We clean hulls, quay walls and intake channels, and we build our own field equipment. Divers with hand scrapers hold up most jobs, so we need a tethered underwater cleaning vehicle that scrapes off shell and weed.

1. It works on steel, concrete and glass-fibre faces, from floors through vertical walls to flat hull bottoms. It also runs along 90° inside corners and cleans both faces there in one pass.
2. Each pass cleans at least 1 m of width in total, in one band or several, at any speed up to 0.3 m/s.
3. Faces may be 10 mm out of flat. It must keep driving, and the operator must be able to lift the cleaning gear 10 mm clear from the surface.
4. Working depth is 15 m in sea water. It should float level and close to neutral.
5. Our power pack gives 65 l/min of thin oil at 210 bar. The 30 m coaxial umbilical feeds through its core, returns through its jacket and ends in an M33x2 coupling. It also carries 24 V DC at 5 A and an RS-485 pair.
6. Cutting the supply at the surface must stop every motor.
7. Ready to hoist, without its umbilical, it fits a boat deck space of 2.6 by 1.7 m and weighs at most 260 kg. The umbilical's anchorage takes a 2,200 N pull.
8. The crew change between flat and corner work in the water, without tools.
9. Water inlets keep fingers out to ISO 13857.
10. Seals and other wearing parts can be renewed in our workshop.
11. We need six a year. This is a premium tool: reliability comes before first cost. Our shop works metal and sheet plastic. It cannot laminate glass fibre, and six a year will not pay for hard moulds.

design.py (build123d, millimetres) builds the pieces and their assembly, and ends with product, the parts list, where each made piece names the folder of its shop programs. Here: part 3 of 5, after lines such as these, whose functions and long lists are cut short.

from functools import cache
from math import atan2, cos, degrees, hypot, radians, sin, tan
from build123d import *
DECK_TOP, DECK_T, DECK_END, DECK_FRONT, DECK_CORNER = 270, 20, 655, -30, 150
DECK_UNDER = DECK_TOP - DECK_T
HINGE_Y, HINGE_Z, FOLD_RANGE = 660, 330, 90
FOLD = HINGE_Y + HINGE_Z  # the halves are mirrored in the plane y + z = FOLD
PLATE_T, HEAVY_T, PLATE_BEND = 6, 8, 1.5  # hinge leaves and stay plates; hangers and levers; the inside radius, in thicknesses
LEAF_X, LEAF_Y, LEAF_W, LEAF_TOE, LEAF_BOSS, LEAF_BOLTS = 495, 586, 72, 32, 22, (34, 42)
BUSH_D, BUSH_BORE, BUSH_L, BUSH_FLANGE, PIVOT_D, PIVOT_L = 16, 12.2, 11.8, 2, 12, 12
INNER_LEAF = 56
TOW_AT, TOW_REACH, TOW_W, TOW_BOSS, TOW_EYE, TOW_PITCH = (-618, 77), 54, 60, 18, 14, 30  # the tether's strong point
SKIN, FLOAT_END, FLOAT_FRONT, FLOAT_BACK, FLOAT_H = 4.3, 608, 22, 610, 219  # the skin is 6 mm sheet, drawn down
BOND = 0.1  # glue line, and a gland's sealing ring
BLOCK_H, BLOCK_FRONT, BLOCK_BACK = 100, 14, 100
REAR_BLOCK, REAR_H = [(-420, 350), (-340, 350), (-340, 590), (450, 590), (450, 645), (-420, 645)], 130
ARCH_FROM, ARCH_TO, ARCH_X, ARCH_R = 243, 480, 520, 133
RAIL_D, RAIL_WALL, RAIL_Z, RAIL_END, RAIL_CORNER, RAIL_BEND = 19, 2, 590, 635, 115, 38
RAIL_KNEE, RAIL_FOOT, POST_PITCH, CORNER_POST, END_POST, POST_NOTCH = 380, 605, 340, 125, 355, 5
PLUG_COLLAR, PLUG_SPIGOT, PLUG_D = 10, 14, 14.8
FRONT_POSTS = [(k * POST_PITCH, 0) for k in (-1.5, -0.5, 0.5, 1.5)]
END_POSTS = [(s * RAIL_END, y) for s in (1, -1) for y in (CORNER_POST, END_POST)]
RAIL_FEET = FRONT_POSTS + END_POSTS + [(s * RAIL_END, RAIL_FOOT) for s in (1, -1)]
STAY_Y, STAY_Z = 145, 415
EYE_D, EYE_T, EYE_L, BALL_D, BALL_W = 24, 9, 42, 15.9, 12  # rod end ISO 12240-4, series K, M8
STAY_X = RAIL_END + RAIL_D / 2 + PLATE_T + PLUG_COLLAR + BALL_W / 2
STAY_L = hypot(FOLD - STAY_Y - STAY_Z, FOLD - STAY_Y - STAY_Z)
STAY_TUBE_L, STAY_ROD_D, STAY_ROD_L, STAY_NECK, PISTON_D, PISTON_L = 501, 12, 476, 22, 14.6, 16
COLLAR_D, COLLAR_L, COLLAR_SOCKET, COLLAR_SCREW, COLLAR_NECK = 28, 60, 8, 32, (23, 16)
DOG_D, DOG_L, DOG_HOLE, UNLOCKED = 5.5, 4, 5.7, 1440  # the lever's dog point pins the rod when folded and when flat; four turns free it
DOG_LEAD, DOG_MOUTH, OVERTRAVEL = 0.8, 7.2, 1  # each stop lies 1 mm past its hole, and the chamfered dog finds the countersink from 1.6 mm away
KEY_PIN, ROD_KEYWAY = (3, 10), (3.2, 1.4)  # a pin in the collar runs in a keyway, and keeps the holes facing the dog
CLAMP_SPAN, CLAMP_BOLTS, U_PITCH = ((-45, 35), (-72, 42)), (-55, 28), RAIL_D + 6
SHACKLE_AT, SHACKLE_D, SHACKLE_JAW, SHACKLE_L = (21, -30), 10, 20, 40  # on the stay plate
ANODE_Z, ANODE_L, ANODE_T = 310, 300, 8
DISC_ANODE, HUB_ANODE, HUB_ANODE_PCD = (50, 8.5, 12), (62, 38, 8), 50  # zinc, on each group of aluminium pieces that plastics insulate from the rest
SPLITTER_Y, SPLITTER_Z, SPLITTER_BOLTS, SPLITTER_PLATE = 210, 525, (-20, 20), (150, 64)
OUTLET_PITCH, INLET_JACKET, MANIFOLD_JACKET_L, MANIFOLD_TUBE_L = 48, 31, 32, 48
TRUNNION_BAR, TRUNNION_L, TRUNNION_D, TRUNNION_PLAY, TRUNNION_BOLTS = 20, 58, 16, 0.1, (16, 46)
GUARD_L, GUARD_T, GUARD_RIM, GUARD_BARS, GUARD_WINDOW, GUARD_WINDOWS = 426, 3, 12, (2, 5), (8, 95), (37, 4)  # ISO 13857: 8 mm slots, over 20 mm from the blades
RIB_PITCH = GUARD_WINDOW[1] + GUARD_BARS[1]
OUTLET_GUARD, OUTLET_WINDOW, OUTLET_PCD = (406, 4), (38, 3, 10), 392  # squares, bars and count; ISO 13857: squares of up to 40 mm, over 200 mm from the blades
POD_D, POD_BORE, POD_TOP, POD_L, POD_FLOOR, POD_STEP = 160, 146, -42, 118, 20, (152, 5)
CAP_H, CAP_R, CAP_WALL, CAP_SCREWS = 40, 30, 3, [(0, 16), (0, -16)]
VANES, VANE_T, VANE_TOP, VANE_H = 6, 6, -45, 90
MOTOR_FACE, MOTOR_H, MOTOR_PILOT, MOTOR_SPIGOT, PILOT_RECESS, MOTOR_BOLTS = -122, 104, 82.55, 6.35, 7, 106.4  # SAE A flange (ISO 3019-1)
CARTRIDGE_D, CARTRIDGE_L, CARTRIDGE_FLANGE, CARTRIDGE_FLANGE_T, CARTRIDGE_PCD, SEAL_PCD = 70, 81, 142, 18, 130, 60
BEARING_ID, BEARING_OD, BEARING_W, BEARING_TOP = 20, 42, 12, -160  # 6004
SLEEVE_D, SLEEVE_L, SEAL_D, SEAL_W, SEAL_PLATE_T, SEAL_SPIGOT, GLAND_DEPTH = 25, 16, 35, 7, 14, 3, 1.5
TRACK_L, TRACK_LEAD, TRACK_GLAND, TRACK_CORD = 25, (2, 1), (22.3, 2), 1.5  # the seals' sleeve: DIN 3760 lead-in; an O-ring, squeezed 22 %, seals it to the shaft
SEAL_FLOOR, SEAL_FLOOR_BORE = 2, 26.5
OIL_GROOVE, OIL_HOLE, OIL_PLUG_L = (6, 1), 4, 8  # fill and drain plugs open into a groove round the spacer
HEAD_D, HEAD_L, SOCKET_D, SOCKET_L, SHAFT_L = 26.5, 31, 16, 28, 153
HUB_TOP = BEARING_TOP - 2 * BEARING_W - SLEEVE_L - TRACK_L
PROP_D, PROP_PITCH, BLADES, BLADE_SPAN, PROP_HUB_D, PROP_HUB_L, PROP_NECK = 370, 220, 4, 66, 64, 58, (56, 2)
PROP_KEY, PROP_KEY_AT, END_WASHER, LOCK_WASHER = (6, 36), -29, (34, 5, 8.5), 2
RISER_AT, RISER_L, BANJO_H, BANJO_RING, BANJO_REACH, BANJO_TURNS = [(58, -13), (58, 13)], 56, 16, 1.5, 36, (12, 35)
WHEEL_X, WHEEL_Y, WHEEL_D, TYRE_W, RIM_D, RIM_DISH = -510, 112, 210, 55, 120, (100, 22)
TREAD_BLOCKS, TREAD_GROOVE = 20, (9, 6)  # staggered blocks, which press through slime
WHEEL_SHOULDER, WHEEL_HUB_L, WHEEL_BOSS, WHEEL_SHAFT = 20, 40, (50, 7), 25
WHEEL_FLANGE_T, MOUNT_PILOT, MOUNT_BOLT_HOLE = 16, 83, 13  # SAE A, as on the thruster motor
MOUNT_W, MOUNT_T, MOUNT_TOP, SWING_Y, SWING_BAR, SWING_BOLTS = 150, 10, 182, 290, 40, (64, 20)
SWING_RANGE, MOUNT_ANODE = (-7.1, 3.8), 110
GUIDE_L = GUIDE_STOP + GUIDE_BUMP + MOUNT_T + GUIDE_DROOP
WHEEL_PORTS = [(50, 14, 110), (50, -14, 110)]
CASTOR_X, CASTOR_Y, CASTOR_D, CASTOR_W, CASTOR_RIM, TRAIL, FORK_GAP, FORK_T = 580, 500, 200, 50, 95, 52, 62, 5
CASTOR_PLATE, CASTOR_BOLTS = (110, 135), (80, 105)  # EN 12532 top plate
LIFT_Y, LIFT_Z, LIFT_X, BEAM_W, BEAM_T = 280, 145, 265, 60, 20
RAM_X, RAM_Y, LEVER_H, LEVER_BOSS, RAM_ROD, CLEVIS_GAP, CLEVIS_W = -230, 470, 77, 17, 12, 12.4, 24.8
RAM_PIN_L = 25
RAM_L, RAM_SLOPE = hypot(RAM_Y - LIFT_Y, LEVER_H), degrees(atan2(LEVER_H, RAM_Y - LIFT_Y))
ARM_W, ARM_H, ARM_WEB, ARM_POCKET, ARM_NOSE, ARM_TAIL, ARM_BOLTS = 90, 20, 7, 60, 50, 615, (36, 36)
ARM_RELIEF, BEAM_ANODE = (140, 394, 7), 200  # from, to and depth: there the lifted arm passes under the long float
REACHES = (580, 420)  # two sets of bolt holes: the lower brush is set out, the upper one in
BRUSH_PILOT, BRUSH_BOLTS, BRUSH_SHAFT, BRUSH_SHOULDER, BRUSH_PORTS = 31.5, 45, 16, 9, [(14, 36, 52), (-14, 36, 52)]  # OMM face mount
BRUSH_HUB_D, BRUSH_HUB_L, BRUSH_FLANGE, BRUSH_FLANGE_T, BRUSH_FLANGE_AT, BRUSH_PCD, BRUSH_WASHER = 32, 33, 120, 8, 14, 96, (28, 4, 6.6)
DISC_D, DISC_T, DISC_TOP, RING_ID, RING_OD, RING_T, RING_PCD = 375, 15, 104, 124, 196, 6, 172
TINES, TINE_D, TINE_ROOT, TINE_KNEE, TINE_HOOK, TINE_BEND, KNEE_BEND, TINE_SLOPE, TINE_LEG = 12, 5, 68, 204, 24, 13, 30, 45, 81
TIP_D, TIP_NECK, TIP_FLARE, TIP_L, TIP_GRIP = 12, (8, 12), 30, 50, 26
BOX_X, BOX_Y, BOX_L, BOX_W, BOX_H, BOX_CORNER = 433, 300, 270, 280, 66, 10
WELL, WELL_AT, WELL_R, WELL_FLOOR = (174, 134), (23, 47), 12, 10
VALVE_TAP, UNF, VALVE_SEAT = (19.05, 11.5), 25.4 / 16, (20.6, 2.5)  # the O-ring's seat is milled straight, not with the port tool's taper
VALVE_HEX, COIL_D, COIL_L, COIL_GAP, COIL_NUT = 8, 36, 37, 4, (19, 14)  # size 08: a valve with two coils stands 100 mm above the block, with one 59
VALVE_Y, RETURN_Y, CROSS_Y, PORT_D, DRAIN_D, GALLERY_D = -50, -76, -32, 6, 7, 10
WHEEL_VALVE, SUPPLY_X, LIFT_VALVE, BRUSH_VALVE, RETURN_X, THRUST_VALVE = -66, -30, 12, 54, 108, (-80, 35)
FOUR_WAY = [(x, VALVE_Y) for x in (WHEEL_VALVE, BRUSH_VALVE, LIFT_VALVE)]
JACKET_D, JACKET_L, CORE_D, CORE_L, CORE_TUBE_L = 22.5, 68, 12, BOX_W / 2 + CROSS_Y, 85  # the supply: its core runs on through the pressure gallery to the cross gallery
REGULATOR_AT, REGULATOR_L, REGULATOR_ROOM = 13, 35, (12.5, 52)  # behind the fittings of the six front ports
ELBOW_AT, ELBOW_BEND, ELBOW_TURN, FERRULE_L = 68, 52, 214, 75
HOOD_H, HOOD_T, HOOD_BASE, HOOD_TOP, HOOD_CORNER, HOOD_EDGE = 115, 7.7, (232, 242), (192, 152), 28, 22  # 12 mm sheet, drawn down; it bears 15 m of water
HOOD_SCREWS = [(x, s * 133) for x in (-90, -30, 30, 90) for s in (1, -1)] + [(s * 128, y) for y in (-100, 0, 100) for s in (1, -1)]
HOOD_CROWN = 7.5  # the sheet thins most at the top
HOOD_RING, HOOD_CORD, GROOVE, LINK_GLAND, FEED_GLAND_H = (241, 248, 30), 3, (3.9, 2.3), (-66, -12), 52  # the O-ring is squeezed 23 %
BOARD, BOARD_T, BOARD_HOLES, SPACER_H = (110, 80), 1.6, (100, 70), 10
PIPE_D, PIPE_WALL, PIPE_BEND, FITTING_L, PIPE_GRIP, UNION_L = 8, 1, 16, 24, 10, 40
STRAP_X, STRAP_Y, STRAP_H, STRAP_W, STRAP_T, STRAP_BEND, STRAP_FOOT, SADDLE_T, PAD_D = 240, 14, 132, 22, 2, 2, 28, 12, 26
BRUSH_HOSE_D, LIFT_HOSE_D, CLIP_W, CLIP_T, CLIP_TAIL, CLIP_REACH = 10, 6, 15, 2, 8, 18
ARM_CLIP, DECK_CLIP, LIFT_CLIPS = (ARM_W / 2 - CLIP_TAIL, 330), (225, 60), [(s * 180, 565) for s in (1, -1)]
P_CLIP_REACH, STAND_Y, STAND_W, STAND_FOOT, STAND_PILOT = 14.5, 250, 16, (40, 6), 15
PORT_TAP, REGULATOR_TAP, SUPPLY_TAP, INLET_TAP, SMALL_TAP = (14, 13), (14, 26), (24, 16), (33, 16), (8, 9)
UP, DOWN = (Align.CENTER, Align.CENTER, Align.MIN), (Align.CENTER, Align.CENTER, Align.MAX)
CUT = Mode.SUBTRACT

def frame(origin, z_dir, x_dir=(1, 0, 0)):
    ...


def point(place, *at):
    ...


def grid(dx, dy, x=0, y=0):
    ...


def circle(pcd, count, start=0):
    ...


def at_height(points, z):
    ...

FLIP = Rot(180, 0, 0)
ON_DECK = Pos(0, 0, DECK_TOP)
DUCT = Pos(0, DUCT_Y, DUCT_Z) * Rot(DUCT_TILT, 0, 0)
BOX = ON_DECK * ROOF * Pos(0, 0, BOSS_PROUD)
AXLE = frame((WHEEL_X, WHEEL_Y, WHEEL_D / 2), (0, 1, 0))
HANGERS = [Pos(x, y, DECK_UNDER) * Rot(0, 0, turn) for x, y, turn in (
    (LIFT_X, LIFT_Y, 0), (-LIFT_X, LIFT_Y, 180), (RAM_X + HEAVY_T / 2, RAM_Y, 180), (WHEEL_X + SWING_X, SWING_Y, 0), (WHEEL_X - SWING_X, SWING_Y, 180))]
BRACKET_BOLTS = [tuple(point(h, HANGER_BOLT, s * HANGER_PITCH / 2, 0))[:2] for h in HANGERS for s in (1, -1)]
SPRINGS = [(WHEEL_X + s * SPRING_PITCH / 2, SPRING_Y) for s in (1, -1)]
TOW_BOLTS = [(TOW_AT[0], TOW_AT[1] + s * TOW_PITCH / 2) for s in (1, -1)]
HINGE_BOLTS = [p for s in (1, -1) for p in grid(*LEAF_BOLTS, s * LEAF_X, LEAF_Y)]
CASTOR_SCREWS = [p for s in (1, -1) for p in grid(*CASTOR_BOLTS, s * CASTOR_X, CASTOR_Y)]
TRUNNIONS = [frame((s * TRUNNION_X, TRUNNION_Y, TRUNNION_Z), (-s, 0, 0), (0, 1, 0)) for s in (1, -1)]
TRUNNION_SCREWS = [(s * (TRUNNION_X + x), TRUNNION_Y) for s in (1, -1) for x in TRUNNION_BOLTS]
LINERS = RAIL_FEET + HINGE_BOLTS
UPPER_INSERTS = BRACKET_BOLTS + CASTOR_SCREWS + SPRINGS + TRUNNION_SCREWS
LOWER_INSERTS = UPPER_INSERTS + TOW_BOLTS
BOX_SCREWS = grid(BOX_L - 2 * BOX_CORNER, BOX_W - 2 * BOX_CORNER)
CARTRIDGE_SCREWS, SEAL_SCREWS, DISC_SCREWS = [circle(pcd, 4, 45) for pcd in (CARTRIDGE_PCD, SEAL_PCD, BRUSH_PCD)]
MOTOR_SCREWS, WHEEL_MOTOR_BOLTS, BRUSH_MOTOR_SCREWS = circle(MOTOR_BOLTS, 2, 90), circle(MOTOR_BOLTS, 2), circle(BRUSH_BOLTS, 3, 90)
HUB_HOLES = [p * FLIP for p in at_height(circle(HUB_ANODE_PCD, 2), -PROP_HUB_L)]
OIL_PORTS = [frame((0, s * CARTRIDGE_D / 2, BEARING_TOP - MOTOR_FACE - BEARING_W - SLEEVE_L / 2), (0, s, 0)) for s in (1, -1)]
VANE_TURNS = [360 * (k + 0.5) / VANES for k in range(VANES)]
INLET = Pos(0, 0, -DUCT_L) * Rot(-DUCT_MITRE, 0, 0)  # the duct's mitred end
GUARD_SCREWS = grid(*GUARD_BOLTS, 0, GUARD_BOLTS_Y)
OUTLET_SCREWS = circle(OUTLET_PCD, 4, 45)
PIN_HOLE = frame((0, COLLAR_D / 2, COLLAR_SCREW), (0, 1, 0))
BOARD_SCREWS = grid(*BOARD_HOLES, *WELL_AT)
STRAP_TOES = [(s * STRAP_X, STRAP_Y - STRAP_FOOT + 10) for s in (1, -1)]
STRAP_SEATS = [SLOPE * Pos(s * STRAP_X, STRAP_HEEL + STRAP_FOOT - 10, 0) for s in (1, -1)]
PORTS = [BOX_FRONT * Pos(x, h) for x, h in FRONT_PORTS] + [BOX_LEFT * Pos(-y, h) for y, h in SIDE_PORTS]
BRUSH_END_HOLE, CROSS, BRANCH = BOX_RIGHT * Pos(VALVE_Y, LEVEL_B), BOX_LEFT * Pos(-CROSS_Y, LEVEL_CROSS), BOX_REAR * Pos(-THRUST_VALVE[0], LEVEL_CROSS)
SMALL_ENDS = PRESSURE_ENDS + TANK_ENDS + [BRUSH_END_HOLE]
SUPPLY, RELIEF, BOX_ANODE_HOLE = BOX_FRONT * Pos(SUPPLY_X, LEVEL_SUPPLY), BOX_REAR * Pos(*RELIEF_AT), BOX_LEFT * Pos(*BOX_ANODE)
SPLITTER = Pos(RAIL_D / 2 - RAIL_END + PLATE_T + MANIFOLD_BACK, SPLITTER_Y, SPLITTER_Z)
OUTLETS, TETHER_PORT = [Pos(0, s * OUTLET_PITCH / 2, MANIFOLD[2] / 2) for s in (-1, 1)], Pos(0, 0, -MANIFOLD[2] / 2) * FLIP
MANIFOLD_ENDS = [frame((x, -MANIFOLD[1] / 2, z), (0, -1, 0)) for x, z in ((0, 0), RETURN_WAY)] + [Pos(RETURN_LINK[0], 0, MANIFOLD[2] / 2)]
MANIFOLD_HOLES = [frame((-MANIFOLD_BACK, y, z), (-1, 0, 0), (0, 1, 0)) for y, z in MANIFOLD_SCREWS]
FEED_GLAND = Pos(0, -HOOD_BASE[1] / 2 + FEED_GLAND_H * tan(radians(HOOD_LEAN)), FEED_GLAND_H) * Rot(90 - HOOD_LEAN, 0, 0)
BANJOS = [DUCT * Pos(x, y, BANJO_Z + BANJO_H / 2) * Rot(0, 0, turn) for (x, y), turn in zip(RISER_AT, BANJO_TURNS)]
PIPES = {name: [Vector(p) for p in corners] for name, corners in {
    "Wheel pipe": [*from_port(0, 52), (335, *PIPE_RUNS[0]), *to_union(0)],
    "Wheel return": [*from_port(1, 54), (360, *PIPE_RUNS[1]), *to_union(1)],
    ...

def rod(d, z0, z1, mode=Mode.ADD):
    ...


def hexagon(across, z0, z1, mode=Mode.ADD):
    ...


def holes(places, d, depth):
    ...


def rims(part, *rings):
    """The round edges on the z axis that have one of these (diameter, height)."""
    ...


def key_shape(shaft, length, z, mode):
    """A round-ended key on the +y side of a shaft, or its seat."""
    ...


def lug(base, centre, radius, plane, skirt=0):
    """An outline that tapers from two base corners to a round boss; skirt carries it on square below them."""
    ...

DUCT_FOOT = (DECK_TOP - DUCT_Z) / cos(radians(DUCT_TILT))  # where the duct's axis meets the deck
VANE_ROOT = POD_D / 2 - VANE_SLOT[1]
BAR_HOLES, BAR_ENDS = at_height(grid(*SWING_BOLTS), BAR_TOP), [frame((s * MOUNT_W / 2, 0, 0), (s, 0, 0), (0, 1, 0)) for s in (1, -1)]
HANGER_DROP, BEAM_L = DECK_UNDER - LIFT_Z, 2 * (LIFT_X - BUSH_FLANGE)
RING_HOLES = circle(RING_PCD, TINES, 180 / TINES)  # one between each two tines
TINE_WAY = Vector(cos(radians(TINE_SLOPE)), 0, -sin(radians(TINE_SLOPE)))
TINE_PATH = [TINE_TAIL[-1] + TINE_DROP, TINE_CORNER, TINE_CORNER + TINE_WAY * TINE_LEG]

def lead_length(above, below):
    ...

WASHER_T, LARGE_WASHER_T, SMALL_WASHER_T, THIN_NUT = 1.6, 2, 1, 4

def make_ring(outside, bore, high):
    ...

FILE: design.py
@cache
def make_oil_plug():
    with BuildPart() as plug:
        rod(8, 0, -OIL_PLUG_L)
        hexagon(4, 0, -4, CUT)
    return plug.part


@cache
def make_propeller_key():
    with BuildPart() as key:
        key_shape(BEARING_ID, PROP_KEY[1], 0, Mode.ADD)
    return key.part


U_LEG = 27


@cache
def make_u_bolt():
    with BuildPart() as bolt:
        with BuildLine() as path:
            bow = ThreePointArc((-U_PITCH / 2, 0, 0), (0, 0, -U_PITCH / 2), (U_PITCH / 2, 0, 0))
            for end in (bow @ 0, bow @ 1):
                Line(end, end + Vector(0, 0, U_LEG))
        with BuildSketch(Plane((-U_PITCH / 2, 0, U_LEG))):
            Circle(3)
        sweep(path=path.wire())
    return bolt.part


@cache
def make_rod_end():
    with BuildPart() as eye:
        Cylinder(EYE_D / 2, EYE_T, rotation=(0, 90, 0))
        rod(8, 0, EYE_L)
        Sphere(BALL_D / 2 + 0.03, rotation=(0, 90, 0), mode=CUT)
    return eye.part


@cache
def make_rod_end_ball():
    with BuildPart() as ball:
        Sphere(BALL_D / 2)
        Box(BALL_D, BALL_D, BALL_W, mode=Mode.INTERSECT)
        rod(8.05, -BALL_W, BALL_W, CUT)
    return ball.part


@cache
def make_clamp_lever():
    with BuildPart() as lever:
        rod(DOG_D, 0, -DOG_L)
        chamfer(rims(lever, (DOG_D, -DOG_L)), DOG_LEAD)
        rod(8, 0, 14)
        rod(18, 14, 32)
        with Locations(Pos(0, 0, 24) * Rot(0, 86, 0)):
            rod(9, 0, 70)
            with Locations((0, 0, 72)):
                Sphere(9)
    return lever.part


@cache
def make_key_pin():
    with BuildPart() as pin:
        rod(KEY_PIN[0], 0, KEY_PIN[1])
    return pin.part


@cache
def make_anode():
    span = RAIL_FOOT - END_POST
    with BuildPart() as anode:
        with BuildSketch():
            RectangleRounded(ANODE_L, 50, 6)
        extrude(amount=ANODE_T)
        holes([Pos(a * span / 2 + b * U_PITCH / 2, 0, ANODE_T) for a in (1, -1) for b in (1, -1)], 6.6, ANODE_T)
    return anode.part


@cache
def make_hub_anode():
    with BuildPart() as anode:
        add(make_ring(*HUB_ANODE))
        holes(at_height(circle(HUB_ANODE_PCD, 2), HUB_ANODE[2]), 5.5, HUB_ANODE[2])
    return anode.part


SHACKLE_W = SHACKLE_JAW / 2 + SHACKLE_D


@cache
def make_shackle():
    """The pin lies along z, and the bow hangs toward -y."""
    leg, drop = (SHACKLE_JAW + SHACKLE_D) / 2, SHACKLE_L + SHACKLE_D / 2 - SHACKLE_JAW / 2
    with BuildPart() as shackle:
        with BuildLine() as path:
            bow = ThreePointArc((0, -drop, -leg), (0, -drop - leg, 0), (0, -drop, leg))
            for end in (bow @ 0, bow @ 1):
                Line(end, end + Vector(0, drop, 0))
        with BuildSketch(Plane((0, 0, leg), z_dir=(0, 1, 0))):
            Circle(SHACKLE_D / 2 - 0.5)
        sweep(path=path.wire())
        for s in (1, -1):
            rod(2 * SHACKLE_D, s * SHACKLE_JAW / 2, s * SHACKLE_W)
        rod(SHACKLE_D, -SHACKLE_W, 0, CUT)
        rod(SHACKLE_D + 0.4, 0, SHACKLE_W, CUT)
    return shackle.part


@cache
def make_shackle_pin():
    with BuildPart() as pin:
        rod(SHACKLE_D, -SHACKLE_W, SHACKLE_W)
        rod(1.5 * SHACKLE_D, SHACKLE_W, SHACKLE_W + 3)
        with Locations((0, 0, SHACKLE_W)):
            Box(4, 1.4 * SHACKLE_D, 1.4 * SHACKLE_D, align=UP)
    return pin.part


PLUG_L = 30


@cache
def make_supply_plug():
    """Ends the feed cable at the tether's coupling"""
    with BuildPart() as plug:
        stud()
        rod(22, 0, PLUG_L / 2)
        rod(19, PLUG_L / 2, PLUG_L)
    return plug.part


SHAFT_IN, MOTOR_FLANGE_T = 30, 12  # how far a motor's shaft is drawn inside its case; the thruster motor's flange
BRUSH_TAP, BRUSH_END_TAP = (6, 11), (6, 16)  # in the brush motor's face and shaft


@cache
def make_motor_shaft(d, length, shoulder, key_l, tap=None):
    """The turning part of a motor, with its key."""
    with BuildPart() as shaft:
        rod(d - 0.02, SHAFT_IN, -length)
        rod(d + 8, SHAFT_IN, -shoulder)
        key_shape(d, key_l, 2 + key_l / 2 - length, Mode.ADD)
        if tap:
            holes([Pos(0, 0, -length) * FLIP], *tap)
    return shaft.part


@cache
def hex_head(across, high):
    with BuildPart() as head:
        hexagon(across, 0, high)
    return head.part


@cache
def make_thruster_motor(hand):
    """A gear motor turns one way only. Its inlet, and the check valve that feeds it, lie on the side of y that hand gives."""
    with BuildPart() as motor:
        with BuildSketch():
            SlotCenterToCenter(MOTOR_BOLTS, 26, rotation=90)
            Circle(48)
        extrude(amount=MOTOR_FLANGE_T)
        with BuildSketch():
            RectangleRounded(100, 88, 18)
        extrude(amount=MOTOR_H)
        with BuildSketch(Plane.XY.offset(MOTOR_H)):
            with Locations((RISER_AT[0][0] - 14, 0)):
                RectangleRounded(48, 46, 10)
        extrude(amount=-26)
        with Locations(frame((RISER_AT[0][0] - 2, 0, MOTOR_H - 17), (0, hand, 0))):
            add(hex_head(12, 29))
        rod(MOTOR_PILOT - 0.05, 0, -MOTOR_SPIGOT)
        rod(SOCKET_D + 0.1, -MOTOR_SPIGOT, SHAFT_IN, CUT)
        rod(SOCKET_D + 8.1, 9.9, SHAFT_IN + 0.1, CUT)
        holes(at_height(MOTOR_SCREWS, MOTOR_FLANGE_T), 11, MOTOR_FLANGE_T)
        holes(at_height(RISER_AT, MOTOR_H), 14, 14)
        holes(at_height(CAP_SCREWS, MOTOR_H), 5, 12)
    return motor.part


WHEEL_PORT_PLACES = [frame(p, (1, 0, 0), (0, 0, 1)) for p in WHEEL_PORTS]
BRUSH_PORT_PLACES = [frame(p, (0, 1, 0), (0, 0, 1)) for p in BRUSH_PORTS]
BRUSH_FACE_PLACES = [p * FLIP for p in at_height(BRUSH_MOTOR_SCREWS, 0)]


@cache
def make_wheel_motor():
    with BuildPart() as motor:
        with BuildSketch():
            SlotCenterToCenter(MOTOR_BOLTS, 26)
            Circle(46)
        extrude(amount=WHEEL_FLANGE_T)
        rod(78, WHEEL_FLANGE_T, 52)
        rod(90, 52, 140)
        with Locations((WHEEL_PORTS[0][0] / 2, 0, WHEEL_PORTS[0][2])):
            Box(WHEEL_PORTS[0][0], 56, 36)
        with Locations(frame((WHEEL_PORTS[0][0] - 10, 0, WHEEL_PORTS[0][2]), (0, 1, 0))):
            rod(16, -40, 40)  # the caps of the relief valves
        rod(MOTOR_PILOT, 0, -MOTOR_SPIGOT)
        rod(WHEEL_SHAFT + 8.1, -MOTOR_SPIGOT, SHAFT_IN + 0.1, CUT)
        holes(at_height(WHEEL_MOTOR_BOLTS, WHEEL_FLANGE_T), 13.5, WHEEL_FLANGE_T)
        holes(WHEEL_PORT_PLACES, 14, 14)
    return motor.part


@cache
def make_brush_motor():
    with BuildPart() as motor:
        rod(63, 0, 130)
        for z0, z1 in ((72, 104), (105, 130)):  # gear set and end cover
            rod(68, z0, z1)
        chamfer(rims(motor, (68, 130)), 2)
        with Locations(*at_height(circle(48, 5, 90), 130)):
            add(hex_head(11, 6))
        with Locations((0, BRUSH_PORTS[0][1] / 2, BRUSH_PORTS[0][2])):
            Box(54, BRUSH_PORTS[0][1], 28)
        with Locations(frame((0, BRUSH_PORTS[0][1] - 12, BRUSH_PORTS[0][2]), (1, 0, 0), (0, 1, 0))):
            rod(14, -33, 33)  # the caps of the relief valves
        rod(BRUSH_PILOT, 0, -5)
        rod(BRUSH_SHAFT + 8.1, -5, SHAFT_IN + 0.1, CUT)
        holes(BRUSH_FACE_PLACES, *BRUSH_TAP)
        holes(BRUSH_PORT_PLACES, 14, 14)
    return motor.part


@cache
def make_tyre(outside, bore, width):
    with BuildPart() as tyre:
        rod(outside, -width / 2, width / 2)
        fillet(tyre.edges().filter_by(GeomType.CIRCLE), 14)
        rod(bore, -width, width, CUT)
    return tyre.part


@cache
def make_drive_tyre():
    with BuildPart() as tyre:
        add(make_tyre(WHEEL_D, RIM_D, TYRE_W))
        for start, side in ((0, UP), (180 / TREAD_BLOCKS, DOWN)):
            with PolarLocations(WHEEL_D / 2, TREAD_BLOCKS, start):
                Box(2 * TREAD_GROOVE[1], TREAD_GROOVE[0], TYRE_W, align=side, mode=CUT)
    return tyre.part


CASTOR_DROP = DECK_UNDER - CASTOR_D / 2


@cache
def make_castor_plate():
    with BuildPart() as plate:
        with BuildSketch():
            RectangleRounded(*CASTOR_PLATE, 12)
        extrude(amount=-PLATE_T)
        rod(88, 0, -16)
        rod(24, 0, -27)
        rod(36, -26.1, -32)
        holes(at_height(grid(*CASTOR_BOLTS), 0), 9, PLATE_T)
    return plate.part


@cache
def make_castor_fork():
    with BuildPart() as fork:
        extrude(lug([(-32, -26), (46, -26)], (TRAIL, -CASTOR_DROP), 17, Plane.XZ, 6), FORK_GAP / 2 + FORK_T, both=True)
        with Locations((0, 0, -26)):
            Box(CASTOR_D, FORK_GAP, CASTOR_D, align=DOWN, mode=CUT)
        rod(92, -16.1, -26)
        rod(24.1, 0, -26, CUT)
        holes([frame((TRAIL, FORK_GAP, -CASTOR_DROP), (0, 1, 0))], 12.2, 2 * FORK_GAP)
    return fork.part


@cache
def make_castor_wheel():
    with BuildPart() as wheel:
        rod(CASTOR_RIM, -CASTOR_W / 2, CASTOR_W / 2)
        for s in (1, -1):
            rod(CASTOR_RIM - 12, s * 6, s * CASTOR_W / 2, CUT)
        rod(36, 0.2 - FORK_GAP / 2, FORK_GAP / 2 - 0.2)
        rod(12.15, -FORK_GAP, FORK_GAP, CUT)
    return wheel.part


RAM_PORTS = [frame((-52, 0, z), (-1, 0, 0), (0, 1, 0)) for z in (68, 102)]
RAM_STROKES = ((-5.5, 10), (-10.5, 10))  # lower and upper: the upper brush is nearer its pivot, so its ram pulls further


def clevis(z, back, slot):
    """A fork round a pin along x at height z; back is its length toward the cylinder."""
    with BuildSketch(Plane.YZ.offset(-CLEVIS_W / 2)) as side:
        with Locations((0, z)):
            Circle(14)
        with Locations((0, z + back / 2)):
            Rectangle(28, abs(back))
    extrude(side.sketch, CLEVIS_W)
    with Locations((0, 0, z)):
        Box(CLEVIS_GAP, 30, 2 * slot, mode=CUT)
        Cylinder(6.03, CLEVIS_W, rotation=(0, 90, 0), mode=CUT)


@cache
def make_ram_barrel(stroke=RAM_STROKES[0]):
    """With its pressure valves flanged on."""
    with BuildPart() as barrel:
        clevis(0, 52, 46)
        rod(32, 52, 118)
        with Locations((-26, 0, 85)):
            Box(26, 26, 58)
        with Locations(*RAM_PORTS):
            rod(10, 0, -14)
        rod(20.1, 70 + stroke[0], 84 + stroke[1], CUT)
        rod(RAM_ROD + 0.1, 84, 118, CUT)
    return barrel.part


@cache
def make_ram_rod():
    with BuildPart() as ram:
        clevis(RAM_L, -46, 37)
        rod(RAM_ROD, 84, RAM_L - 46)
        rod(20, 70, 84)
    return ram.part


def stud(d=14):
    rod(d, 0, -min(d, 11))


@cache
def make_fitting():
    """ISO 8434-1 stud coupling for 8 mm pipe, with its nut."""
    with BuildPart() as fitting:
        stud()
        hexagon(19, 0, 7)
        rod(13, 7, 10)
        hexagon(17, 10, FITTING_L)
        rod(PIPE_D, FITTING_L, FITTING_L - PIPE_GRIP, CUT)
        rod(PIPE_D - 2 * PIPE_WALL, FITTING_L, -11, CUT)
    return fitting.part


@cache
def make_union():
    """ISO 8434-1 straight union for 8 mm pipe, with its two nuts."""
    with BuildPart() as union:
        rod(13, 0, UNION_L)
        for flats, z0, z1 in ((17, 0, 14.5), (14, 17, 23), (17, 25.5, UNION_L)):
            hexagon(flats, z0, z1)
        rod(PIPE_D, 0, PIPE_GRIP, CUT)
        rod(PIPE_D - 2 * PIPE_WALL, 0, UNION_L, CUT)
    return union.part


@cache
def make_port_plug(d):
    with BuildPart() as plug:
        stud(d)
        rod(d + (5 if d > 10 else 4), 0, 4)
        hexagon(6 if d > 10 else 4, -2, 4, CUT)
    return plug.part


@cache
def make_hood_relief():
    """Lets a weeping valve's oil, or warmed air, out of the hood; the sea presses it shut"""
    with BuildPart() as valve:
        stud()
        hexagon(19, 0, 7)
        rod(14, 7, 10)
        rod(PORT_D, 0, -11, CUT)
    return valve.part


@cache
def make_regulator():
    """Screws into a port, behind its fitting"""
    with BuildPart() as regulator:
        stud()
        rod(11, 0, -REGULATOR_L)
        hexagon(7, 0, -5, CUT)
        rod(PORT_D, 0, -REGULATOR_L, CUT)
    return regulator.part


@cache
def make_riser():
    with BuildPart() as riser:
        stud()
        rod(18, 0, RISER_L)
        hexagon(19, RISER_L - 12, RISER_L)
        rod(14, RISER_L, RISER_L - 14, CUT)
        rod(8, RISER_L, -11, CUT)
    return riser.part


@cache
def make_banjo():
    with BuildPart() as banjo:
        rod(22, -BANJO_H / 2, BANJO_H / 2)
        with Locations(Rot(0, 90, 0)):
            rod(12, 0, BANJO_REACH)
            rod(15.5, BANJO_REACH - 16, BANJO_REACH)
            rod(PIPE_D, BANJO_REACH, BANJO_REACH - PIPE_GRIP, CUT)
            rod(PIPE_D - 2 * PIPE_WALL, BANJO_REACH, 0, CUT)
        rod(14.2, -BANJO_H, BANJO_H, CUT)
    return banjo.part


BANJO_BOLT_L = BANJO_H + 2 * BANJO_RING + 11


@cache
def make_banjo_bolt():
    with BuildPart() as bolt:
        hexagon(19, 0, 6)
        rod(14, 0, -BANJO_BOLT_L)
        rod(8, -4, -BANJO_BOLT_L, CUT)
        with Locations((0, 0, -BANJO_H / 2 - BANJO_RING)):
            Cylinder(3, 16, rotation=(0, 90, 0), mode=CUT)
    return bolt.part


FERRULE = Pos(0, 0, ELBOW_AT) * Rot(0, ELBOW_BEND, 0)
OUTLET_FERRULE, TETHER_FERRULE, SHORT_FERRULE_L = Pos(0, 0, 33) * Rot(0, 90, 0), Pos(0, 0, 36) * Rot(0, 35, 0), 60
TETHER_SOCKET = frame((0, 36, 28), (0, 1, 0))


def coupling(thread, tube_l, elbow, length):
    """Coaxial: the core tube is sealed in its reamed bore by an O-ring and feeds the pressure gallery; the oil returns round it."""
    rod(thread, 0, -14)
    rod(thread - 5, 0, -14, CUT)
    rod(CORE_D - 0.05, 0, -tube_l)
    rod(CORE_D - 2, 0, -tube_l, CUT)
    hexagon(thread + 8, 0, 12)
    rod(thread + 4, 12, elbow.position.Z)
    with Locations(elbow):
        Sphere(thread / 2 + 3)
        rod(thread, 0, length)
        rod(thread + 6, 30, length)
        with Locations((0, 0, 17)):
            add(hex_head(thread + 3, 10))  # the swivel's nut
        with Locations((0, 0, length - 20), (0, 0, length - 10)):
            Torus(thread / 2 + 4, 2, mode=CUT)  # crimp marks


@cache
def make_coupling():
    with BuildPart() as piece:
        coupling(SUPPLY_TAP[0], CORE_TUBE_L, FERRULE, FERRULE_L)
        rod(36, 20, 48)
    return piece.part


@cache
def make_splitter_elbow():
    with BuildPart() as piece:
        coupling(SUPPLY_TAP[0], MANIFOLD_TUBE_L, OUTLET_FERRULE, SHORT_FERRULE_L)
    return piece.part


@cache
def make_tether_coupling():
    """The tether's cores end in the socket at its side."""
    with BuildPart() as piece:
        coupling(INLET_TAP[0], MANIFOLD_TUBE_L, TETHER_FERRULE, SHORT_FERRULE_L)
        with Locations(TETHER_SOCKET):
            rod(22, 0, -30)
        holes([TETHER_SOCKET], *PORT_TAP)
    return piece.part

@cache
def make_valve(coils, steps):
    """One O-ring seals its mouth, and one with back-up rings each land between two ports; they are drawn as fitted"""
    with BuildPart() as valve:
        rod(VALVE_SEAT[0] - 0.04, 0, 0.1 - VALVE_SEAT[1])
        rod(VALVE_TAP[0], 0, 1 - VALVE_TAP[1])
        for (above, depth), (bore, _) in zip(steps, steps[1:]):
            land = -depth - lead_length(above, bore) - 0.2
            rod(9, 0, land)
            rod(bore - 0.01, land, land - 5)
        top = VALVE_HEX + coils * (COIL_L + COIL_GAP) - COIL_GAP
        hexagon(22, 0, VALVE_HEX)
        rod(COIL_NUT[0], VALVE_HEX, top + COIL_NUT[1])
        with Locations(*[(0, 0, VALVE_HEX + k * (COIL_L + COIL_GAP)) for k in range(coils)]):
            rod(COIL_D, 0, COIL_L)
    return valve.part


GLAND_H, GLAND_BORE, GLAND_THREAD = {12: 22, 25: 40}, {12: 6.2, 25: 16.2}, 15


@cache
def make_gland(d):
    with BuildPart() as gland:
        rod(d, 0, -GLAND_THREAD)
        hexagon(d + 4.5, 0, 3.5)
        rod(d, 3.5, 5.5)
        rod(d + 4.5, 5.5, GLAND_H[d])
        chamfer(rims(gland, (d + 4.5, GLAND_H[d])), 2)
        rod(GLAND_BORE[d], -GLAND_THREAD, GLAND_H[d], CUT)
    return gland.part


@cache
def make_hose_clip(d, seats):
    """Band and rubber lining are drawn as one"""
    first, second = [Vector(seat) for seat in seats]
    with BuildPart() as clip:
        with BuildSketch(Plane.XZ):
            with Locations((-CLIP_TAIL, 0)):
                Rectangle(CLIP_TAIL + CLIP_REACH, CLIP_T, align=(Align.MIN, Align.MIN))
            SlotCenterPoint((first + second) / 2, second, d + 2 * CLIP_T)
            SlotCenterPoint((first + second) / 2, second, d, mode=CUT)
        extrude(amount=CLIP_W / 2, both=True)
        fillet(clip.edges().filter_by(Axis.Z).group_by(Axis.X)[0], 5)
        rod(5.3, 0, CLIP_T, CUT)
    return clip.part


def p_clip_seat(d):
    return P_CLIP_REACH, CLIP_T + d / 2


@cache
def make_p_clip(d):
    """For one pipe or cable. Band and rubber lining are drawn as one"""
    with BuildPart() as clip:
        with BuildSketch(Plane.XZ):
            with Locations((-CLIP_TAIL, 0)):
                Rectangle(CLIP_TAIL + P_CLIP_REACH, CLIP_T, align=(Align.MIN, Align.MIN))
            with Locations(p_clip_seat(d)):
                Circle(d / 2 + CLIP_T)
                Circle(d / 2, mode=CUT)
        extrude(amount=CLIP_W / 2, both=True)
        fillet(clip.edges().filter_by(Axis.Z).group_by(Axis.X)[0], 5)
        rod(5.3, 0, CLIP_T, CUT)
    return clip.part


@cache
def make_spacer():
    with BuildPart() as spacer:
        hexagon(5.5, 0, SPACER_H)
        rod(3, 0, -5)
        rod(3, SPACER_H, SPACER_H - 7, CUT)
    return spacer.part


# ---------------------------------------------------------------- where the copies stand

def reflect(place, plane, mirror, shift=Vector()):
    """The mirror image of a place, for a piece that is symmetric about this plane of its own."""
    old = Plane(place)
    return frame(mirror(old.origin) + shift, mirror(old.z_dir) * (-1 if plane == "XY" else 1), mirror(old.x_dir) * (-1 if plane == "YZ" else 1))


def folded(v):
    return Vector(v.X, -v.Z, -v.Y)


def twin(place, plane="YZ"):
    return reflect(place, plane, folded, Vector(0, FOLD, FOLD))


def both_ends(places, plane="YZ"):
    return [*places, *[reflect(p, plane, lambda v: Vector(-v.X, v.Y, v.Z)) for p in places]]


def each(places, *steps):
    return [p * step for p in places for step in steps]


AT, HALF_OF = {}, {}  # for each piece: the places of its copies, and the half that carries each
LOWER, UPPER, BETWEEN = "lower", "upper", "between"


def stand(name, half, places):
    AT.setdefault(name, []).extend(places)
    HALF_OF.setdefault(name, []).extend([half] * len(places))


def fit(name, lower, plane="YZ", upper=None, handed=False, only=None):
    """Places a piece on the lower half, and on the upper half as its mirror image. A handed piece has a mirrored one there."""
    for half, places in ((LOWER, lower), (UPPER, [twin(p, plane) for p in upper or lower])):
        if only == half or not only or (only, half) == (BETWEEN, LOWER):
            stand(f"Upper {name.lower()}" if handed and half == UPPER else name, only or half, places)


def on(half, *names):
    """The names of these pieces' copies on one half."""
    keys = [f"Upper {n.lower()}" if half == UPPER and f"Upper {n.lower()}" in AT else n for n in names]
    return [f"{key}-{k + 1}" for key in keys for k, side in enumerate(HALF_OF[key]) if side == half]


def place_of(copy):
    name, _, number = copy.rpartition("-")
    return AT[name][int(number) - 1]


def up(z):
    return Pos(0, 0, z)


def down(z):
    return Pos(0, 0, z) * FLIP


def under_deck(points, z):
    return each(at_height(points, DECK_UNDER), down(-z))


def along_x(origin, way=1):
    return frame(origin, (way, 0, 0), (0, 1, 0))


# Body
fit("Deck", [up(DECK_TOP - DECK_T / 2)], "XY", handed=True)
fit("Top float", [ON_DECK], handed=True)
fit("Float core", [ON_DECK], handed=True)
fit("Box core", [ON_DECK], handed=True)
fit("Duct core", [DUCT * up(DUCT_FOOT)])
fit("Long float", [up(DECK_UNDER - BLOCK_H / 2)], "XY", handed=True)
fit("End float", [up(DECK_UNDER - BLOCK_H / 2)], "XY")
fit("Rear float", [up(DECK_UNDER - REAR_H / 2)], "XY")
fit("Arch float", [frame((ARCH_FROM, (BLOCK_FRONT + BLOCK_BACK) / 2, DECK_UNDER), (0, -1, 0))], "XY")
fit("Box boss", each([BOX], *at_height(BOX_SCREWS, 0)))
fit("Deck insert", at_height(LOWER_INSERTS, DECK_TOP), upper=at_height(UPPER_INSERTS, DECK_TOP))
fit("Deck sleeve", at_height(LINERS, DECK_TOP))
fit("Tow plate", [Pos(*TOW_AT, DECK_UNDER - HEAVY_T / 2) * Rot(0, 0, 90)], only=LOWER)
for name, z in (("Bracket washer", HEAVY_T), ("Bracket screw", HEAVY_T + WASHER_T)):
    fit(name, under_deck(BRACKET_BOLTS + TOW_BOLTS, z), upper=under_deck(BRACKET_BOLTS, z))

# Hinge
LEAVES = at_height([(s * LEAF_X, LEAF_Y) for s in (1, -1)], DECK_TOP)
KNUCKLES = [along_x((s * LEAF_X - INNER_LEAF, HINGE_Y, HINGE_Z), -1) for s in (1, -1)]
fit("Inner leaf", LEAVES, only=LOWER)
fit("Outer leaf", LEAVES, only=UPPER)
fit("Leaf bolt", at_height(HINGE_BOLTS, DECK_TOP + PLATE_T))
fit("Leaf washer", under_deck(HINGE_BOLTS, 0))
fit("Leaf nut", under_deck(HINGE_BOLTS, LARGE_WASHER_T))
fit("Hinge bush", each(KNUCKLES, up(BUSH_FLANGE)), only=UPPER)
fit("Hinge pin", KNUCKLES, only=BETWEEN)
fit("Hinge nut", each(KNUCKLES, down(-PLATE_T)), only=BETWEEN)

# Rail, and what is clamped to it
STAY_PINS = both_ends([along_x((STAY_X - BALL_W / 2, STAY_Y, STAY_Z))])
U_BOLTS = both_ends([along_x((RAIL_END, CORNER_POST, STAY_Z + z)) for z in CLAMP_BOLTS])
ANODE_BOLTS = [along_x((RAIL_END, y, ANODE_Z), -1) for y in (END_POST, RAIL_FOOT)]
SPLITTER_U_BOLTS = [along_x((-RAIL_END, CORNER_POST, SPLITTER_Z + z)) for z in SPLITTER_BOLTS]


def u_nuts(bolts, plate):
    return each(bolts, *[Pos(s * U_PITCH / 2, 0, RAIL_D / 2 + plate) for s in (1, -1)])


fit("Rail", [ON_DECK])
fit("Post", at_height(FRONT_POSTS, DECK_TOP + PLUG_COLLAR) + each(at_height(END_POSTS, DECK_TOP + PLUG_COLLAR), Rot(0, 0, 90)))
fit("Tube plug", at_height(RAIL_FEET, DECK_TOP) + each(STAY_PINS, FLIP))
fit("Rail washer", under_deck(RAIL_FEET, 0))
fit("Rail screw", under_deck(RAIL_FEET, LARGE_WASHER_T))
fit("Stay plate", both_ends([along_x((RAIL_END + (RAIL_D + PLATE_T) / 2, STAY_Y, STAY_Z))], "XY"), "XY")
fit("Lifting lug", both_ends([frame((RAIL_END, END_POST - RAIL_D / 2, RAIL_Z - RAIL_D / 2), (1, 0, 0), (0, -1, 0))], "XY"), "XY")
SHACKLES = both_ends([along_x((RAIL_END + (RAIL_D + PLATE_T) / 2, STAY_Y + SHACKLE_AT[0], STAY_Z + SHACKLE_AT[1]))])
fit("Shackle", SHACKLES, only=LOWER)
fit("Shackle pin", SHACKLES, only=LOWER)
fit("U-bolt", U_BOLTS + ANODE_BOLTS + SPLITTER_U_BOLTS, upper=U_BOLTS)
fit("U-bolt nut", u_nuts(U_BOLTS, PLATE_T) + u_nuts(ANODE_BOLTS, ANODE_T) + u_nuts(SPLITTER_U_BOLTS, PLATE_T), upper=u_nuts(U_BOLTS, PLATE_T))
fit("Anode", [along_x((RAIL_END - RAIL_D / 2, (END_POST + RAIL_FOOT) / 2, ANODE_Z), -1)], only=LOWER)
fit("Tether splitter", [SPLITTER], only=LOWER)
TETHER_END = SPLITTER * TETHER_PORT * Rot(0, 0, 180)
fit("Splitter plate", [along_x(((RAIL_D + PLATE_T) / 2 - RAIL_END, CORNER_POST, SPLITTER_Z))], only=LOWER)
fit("Splitter screw", each(each([SPLITTER], *MANIFOLD_HOLES), up(PLATE_T)), only=LOWER)
fit("Splitter plug", each([SPLITTER], *MANIFOLD_ENDS), only=LOWER)
fit("Splitter elbow", [SPLITTER * outlet * Rot(0, 0, turn) for outlet, turn in zip(OUTLETS, (-20, 90))], only=LOWER)
fit("Tether coupling", [TETHER_END], only=LOWER)
fit("Supply plug", [TETHER_END * TETHER_SOCKET], only=LOWER)
fit("Stay ball", each(STAY_PINS, up(BALL_W / 2)))
fit("Stay screw", each(STAY_PINS, up(BALL_W)))

# Stays
STAYS = [frame((s * STAY_X, STAY_Y, STAY_Z), (0, 1, 1), (s, 0, 0)) for s in (1, -1)]
COLLAR_FROM = STAY_NECK + OVERTRAVEL
TUBE_FROM = COLLAR_FROM + COLLAR_L - COLLAR_SOCKET
TUBE_TO = TUBE_FROM + STAY_TUBE_L + PLUG_COLLAR
fit("Stay eye", each(STAYS, Pos(), down(STAY_L)), only=BETWEEN)
fit("Eye nut", each(STAYS, down(STAY_NECK), up(TUBE_TO)), only=BETWEEN)  # jam nuts, against the ends of rod and tube
fit("Stay rod", each(STAYS, up(STAY_NECK)), only=BETWEEN)
fit("Stay piston", each(STAYS, up(STAY_NECK + STAY_ROD_L)), only=BETWEEN)
fit("Piston screw", each(STAYS, up(STAY_NECK + STAY_ROD_L + PISTON_L)), only=BETWEEN)
fit("Stay collar", each(STAYS, up(COLLAR_FROM)), only=BETWEEN)
fit("Key pin", each(STAYS, up(COLLAR_FROM) * PIN_HOLE * up((STAY_ROD_D - COLLAR_D) / 2 - ROD_KEYWAY[1] + 0.2)), only=BETWEEN)
fit("Stay tube", each(STAYS, up(TUBE_FROM)), only=BETWEEN)
fit("Tube plug", each(STAYS, down(TUBE_TO)), only=BETWEEN)
fit("Clamp lever", [frame(point(p, STAY_ROD_D / 2, 0, COLLAR_FROM + COLLAR_SCREW), Plane(p).x_dir, (0, 0, -1)) for p in STAYS], only=BETWEEN)

# Thruster
FACE, BEARINGS = DUCT * up(MOTOR_FACE), [DUCT * up(BEARING_TOP - BEARING_W - k * (BEARING_W + SLEEVE_L)) for k in (0, 1)]
SEAL_FACE = FACE * up(-CARTRIDGE_L)
fit("Duct", [DUCT])
fit("Trunnion", TRUNNIONS)
fit("Trunnion screw", under_deck(TRUNNION_SCREWS, TRUNNION_BAR))
fit("Duct bead", [ON_DECK])
fit("Inlet guard", [DUCT * INLET])
for name, ys in (("Guard rib", [0]), ("Side rib", [-RIB_PITCH, RIB_PITCH])):
    fit(name, [DUCT * INLET * Pos(0, y, -GUARD_T) * Rot(90, 0, 0) for y in ys])
fit("Guard screw", each(each([DUCT * INLET], *at_height(GUARD_SCREWS, -GUARD_T)), FLIP))
fit("Outlet guard", [DUCT])
fit("Outlet screw", each([DUCT], *at_height(OUTLET_SCREWS, OUTLET_GUARD[1])))
fit("Vane", [DUCT * Rot(0, 0, turn) * Pos(VANE_ROOT, 0, VANE_TOP) * Rot(90, 0, 0) for turn in VANE_TURNS], "XY")
fit("Pod", [DUCT * up(POD_TOP)])
fit("Pod cap", [DUCT * up(POD_TOP)], "XZ")
fit("Cap screw", each([FACE], *at_height(CAP_SCREWS, MOTOR_H + 4)))
fit("Cartridge", [FACE])
fit("Cartridge screw", each([FACE], *at_height(CARTRIDGE_SCREWS, 0)))
for name, z in (("Cartridge washer", 0), ("Cartridge nut", WASHER_T)):
    fit(name, each(each([DUCT], *at_height(CARTRIDGE_SCREWS, POD_TOP - POD_L - z)), FLIP))
fit("Thruster motor", [FACE], "XZ", handed=True)
fit("Thruster motor shaft", [FACE], handed=True)
fit("Thruster motor screw", each([FACE], *at_height(MOTOR_SCREWS, MOTOR_FLANGE_T)))
fit("Motor O-ring", [FACE * up(-GLAND_DEPTH / 2)])
fit("Plate O-ring", [SEAL_FACE * up(GLAND_DEPTH / 2)])
fit("Bearing inner ring", BEARINGS)
fit("Bearing outer ring", BEARINGS)
fit("Sleeve", BEARINGS[:1])
fit("Seal sleeve", BEARINGS[1:])
fit("Sleeve O-ring", each(BEARINGS[1:], up(-TRACK_GLAND[1] / 2)))
fit("Bearing spacer", BEARINGS[:1])
fit("Propeller shaft", [DUCT * up(BEARING_TOP + HEAD_L)])
fit("Seal plate", [SEAL_FACE])
fit("Lip seal", each([SEAL_FACE * up(SEAL_FLOOR - SEAL_PLATE_T)], Pos(), down(2 * SEAL_W)))
fit("V-ring", [SEAL_FACE * up(-SEAL_PLATE_T)])
fit("Oil plug", each([FACE], *OIL_PORTS))
fit("Seal plate screw", each(each([SEAL_FACE], *at_height(SEAL_SCREWS, -SEAL_PLATE_T)), FLIP))
fit("Propeller key", [DUCT * up(HUB_TOP + PROP_KEY_AT)])
fit("Propeller", [DUCT * up(HUB_TOP)], handed=True)
fit("Hub anode", [DUCT * down(HUB_TOP - PROP_HUB_L)])
fit("Hub anode screw", each(each([DUCT * up(HUB_TOP)], *HUB_HOLES), up(HUB_ANODE[2])))
fit("Riser", [FACE * Pos(*RISER_AT[0], MOTOR_H)])
fit("Thruster regulator", [FACE * Pos(*RISER_AT[1], MOTOR_H)])
fit("Banjo", BANJOS, "XZ")
fit("Banjo ring", each(BANJOS, up(-BANJO_H / 2 - BANJO_RING), up(BANJO_H / 2)))
fit("Banjo bolt", each(BANJOS, up(BANJO_H / 2 + BANJO_RING)))

# Drive wheel and castors
CASTORS = at_height([(s * CASTOR_X, CASTOR_Y) for s in (1, -1)], DECK_UNDER)
CASTOR_AXLES = each(CASTORS, frame((TRAIL, 0, -CASTOR_DROP), (0, -1, 0)))
MOUNT, SWING = frame((WHEEL_X, WHEEL_Y, MOUNT_TOP), (0, 0, 1), (0, 1, 0)), Pos(WHEEL_X, SWING_Y, LIFT_Z)
fit("Wheel mount", [MOUNT], "XZ")
fit("Swing bar", [SWING])
fit("Swing screw", each(each([SWING], *BAR_HOLES), up(MOUNT_T)))
fit("Swing pin", each([SWING], *BAR_ENDS))
fit("Spring guide", at_height(SPRINGS, DECK_UNDER))
fit("Guide tube", at_height(SPRINGS, DECK_UNDER))
fit("Wheel spring", at_height(SPRINGS, MOUNT_TOP))
fit("Stop washer", under_deck(SPRINGS, GUIDE_L))
fit("Guide screw", under_deck(SPRINGS, GUIDE_L + LARGE_WASHER_T))
fit("Wheel motor", [AXLE], "XZ")
fit("Wheel motor shaft", [AXLE])
fit("Wheel motor bolt", each(each([AXLE], *at_height(WHEEL_MOTOR_BOLTS, -MOUNT_T)), FLIP))
fit("Wheel motor nut", each([AXLE], *at_height(WHEEL_MOTOR_BOLTS, WHEEL_FLANGE_T)))
fit("Wheel hub", [AXLE * up(-WHEEL_SHOULDER)])
fit("Tyre", [AXLE * up(-WHEEL_SHOULDER - WHEEL_BOSS[1] - TYRE_W / 2)])
for name, height in (("End washer", 0), ("Lock washer", END_WASHER[1]), ("End screw", END_WASHER[1] + LOCK_WASHER)):
    fit(name, each([DUCT * down(HUB_TOP - PROP_HUB_L), AXLE * down(-WHEEL_SHOULDER - WHEEL_HUB_L)], up(height)))
fit("Castor plate", CASTORS)
fit("Castor fork", CASTORS, "XZ")
fit("Castor screw", under_deck(CASTOR_SCREWS, PLATE_T))
fit("Castor wheel", CASTOR_AXLES)
fit("Castor tyre", CASTOR_AXLES)
fit("Castor axle", each(CASTOR_AXLES, up(FORK_GAP / 2 + FORK_T)))
fit("Axle nut", each(CASTOR_AXLES, down(-FORK_GAP / 2 - FORK_T)))

# Brush lift
BEAM = Pos(0, LIFT_Y, LIFT_Z)
EYES = each(HANGERS, along_x((0, 0, -HANGER_DROP)))
RAM = Pos(RAM_X, RAM_Y, LIFT_Z) * Rot(90 - RAM_SLOPE, 0, 0)
RAM_PINS = each([RAM], along_x((0, 0, 0), -1), along_x((0, 0, RAM_L), -1))
fit("Hanger", HANGERS, "XZ")
fit("Lift bush", EYES + [RAM_PINS[1] * up(-HEAVY_T / 2)])
fit("Lift pin", each(EYES[:2], up(-BUSH_FLANGE)))
fit("Lift beam", [BEAM], "XZ")
fit("Lift lever", [along_x((RAM_X, LIFT_Y, LIFT_Z))], "XY")
fit("Ram barrel", [RAM], "XZ", handed=True)
fit("Ram rod", [RAM], handed=True)
fit("Ram pin", each(RAM_PINS, up(-RAM_PIN_L / 2)))
fit("Ram nut", each(RAM_PINS, down(-RAM_PIN_L / 2)))
fit("Arm screw", each(each([BEAM], *at_height(grid(*ARM_BOLTS), -BEAM_T / 2 - ARM_H)), FLIP))

# Brush; heights run from the motor's flange
BRUSHES = [BEAM * Pos(0, -reach, -BEAM_T / 2) for reach in REACHES]
DISC_Z = DISC_TOP - LIFT_Z + BEAM_T / 2
TINE_ROOTS = [Rot(0, 0, 360 * k / TINES) * Pos(TINE_ROOT, 0, DISC_Z - DISC_T + TINE_D / 2) for k in range(TINES)]


def fit_brush(name, places, others=()):
    """The two brushes are alike, not mirrored. others are further copies of the piece on each half."""
    stand(name, LOWER, [*each(BRUSHES[:1], *places), *others])
    stand(name, UPPER, [*each([twin(BRUSHES[1])], *places), *map(twin, others)])


BRUSH_END = down(-BRUSH_SHOULDER - BRUSH_HUB_L)
fit_brush("Brush arm", [Pos()])
fit_brush("Brush motor", [Pos()])
fit_brush("Brush motor shaft", [Pos()])
fit_brush("Brush motor screw", each(BRUSH_FACE_PLACES, up(ARM_WEB)))
fit_brush("Brush hub", [up(-BRUSH_SHOULDER)])
fit_brush("Brush washer", [BRUSH_END])
fit_brush("Brush lock washer", [BRUSH_END * up(BRUSH_WASHER[1])])
fit_brush("Brush screw", [BRUSH_END * up(BRUSH_WASHER[1] + LOCK_WASHER)])
fit_brush("Brush disc", [up(DISC_Z)])
fit_brush("Disc washer", each(at_height(DISC_SCREWS, DISC_Z - DISC_T), FLIP))
fit_brush("Disc screw", each(at_height(DISC_SCREWS, DISC_Z - DISC_T - WASHER_T), FLIP))
fit_brush("Tine", TINE_ROOTS)
fit_brush("Tine tip", each(TINE_ROOTS, frame(TINE_PATH[-1] - TINE_WAY * TIP_GRIP, -TINE_WAY, (0, 1, 0))))
fit_brush("Tine ring", [up(DISC_Z - DISC_T)])
fit_brush("Ring washer", at_height(RING_HOLES, DISC_Z))
fit_brush("Ring screw", at_height(RING_HOLES, DISC_Z + WASHER_T))
fit_brush("Pipe fitting", BRUSH_PORT_PLACES, others=each([AXLE], *WHEEL_PORT_PLACES) + each([BOX], *PORTS))

# Valve box and pipework
HOOD = BOX * up(BOX_H)
BOARD_AT = BOX * Pos(*WELL_AT, WELL_FLOOR + SPACER_H)
LINK = HOOD * Pos(*LINK_GLAND, HOOD_H + BOND)
fit("Valve block", [BOX], handed=True)
fit("Box screw", each([BOX], *at_height(BOX_SCREWS, BOX_H)))
fit("Gallery plug", each([BOX], *SMALL_ENDS))
for name, ports in (("Wheel regulator", PORTS[:2]), ("Lift regulator", PORTS[2:4]), ("Brush regulator", PORTS[4:6])):
    fit(name, each(each([BOX], *ports), up(-REGULATOR_AT)))
fit("Branch plug", each([BOX], BRANCH, CROSS))
fit("Hood relief valve", [BOX * RELIEF])
DISC_ANODES = [BOX * BOX_ANODE_HOLE, MOUNT * Pos(MOUNT_ANODE, 0, 0), BEAM * Pos(BEAM_ANODE, 0, 0) * down(-BEAM_T / 2)]
fit("Disc anode", DISC_ANODES)
fit("Anode screw", each(DISC_ANODES, up(DISC_ANODE[2])))
fit("Hose coupling", [BOX * SUPPLY * Rot(0, 0, ELBOW_TURN)], "XZ")
fit("Wheel valve", [BOX * Pos(*FOUR_WAY[0], BOX_H)])
fit("Four-way valve", [BOX * Pos(*FOUR_WAY[1], BOX_H)])
fit("Lift valve", [BOX * Pos(*FOUR_WAY[2], BOX_H)])
fit("Thruster valve", [BOX * Pos(*THRUST_VALVE, BOX_H)])
fit("Board spacer", each([BOX], *at_height(BOARD_SCREWS, WELL_FLOOR)))
fit("Driver board", [BOARD_AT])
fit("Board screw", each([BOARD_AT], *at_height(grid(*BOARD_HOLES), BOARD_T)))
fit("Hood O-ring", [HOOD * up(-GROOVE[1] / 2)])
fit("Hood", [HOOD], handed=True)
fit("Hood washer", each([HOOD], *at_height(HOOD_SCREWS, HOOD_T)))
fit("Hood screw", each([HOOD], *at_height(HOOD_SCREWS, HOOD_T + SMALL_WASHER_T)))
fit("Link gland", [LINK])
fit("Link gland nut", [LINK * down(-BOND - HOOD_CROWN)])
fit("Feed gland", [HOOD * FEED_GLAND * up(BOND)], only=UPPER)
fit("Feed gland nut", [HOOD * FEED_GLAND * down(-HOOD_T)], only=UPPER)
for pipe, corners in PIPES.items():
    fit(pipe, [Pos(corners[0])], handed=True)
UNIONS = [frame(c[-1], c[-1] - c[-2], (0, 0, 1)) * up(-PIPE_GRIP) for c in list(PIPES.values())[:4]]
fit("Union", UNIONS)
fit("Hose strap", at_height([(s * STRAP_X, 0) for s in (1, -1)], DECK_TOP))
fit("Pipe saddle", [along_x((s * STRAP_X, 0, DECK_TOP)) for s in (1, -1)], "XY")
fit("Strap pad", each(each([ON_DECK], *STRAP_SEATS), up(-SKIN)))
fit("Strap screw", at_height(STRAP_TOES, DECK_TOP + STRAP_T) + each(each([ON_DECK], *STRAP_SEATS), up(STRAP_T)))
BRUSH_CLIP_AT = {LOWER: BRUSHES[0] * Pos(*ARM_CLIP, -ARM_H - CLIP_T), UPPER: Pos(*DECK_CLIP, DECK_UNDER) * Rot(0, 0, 180) * FLIP}
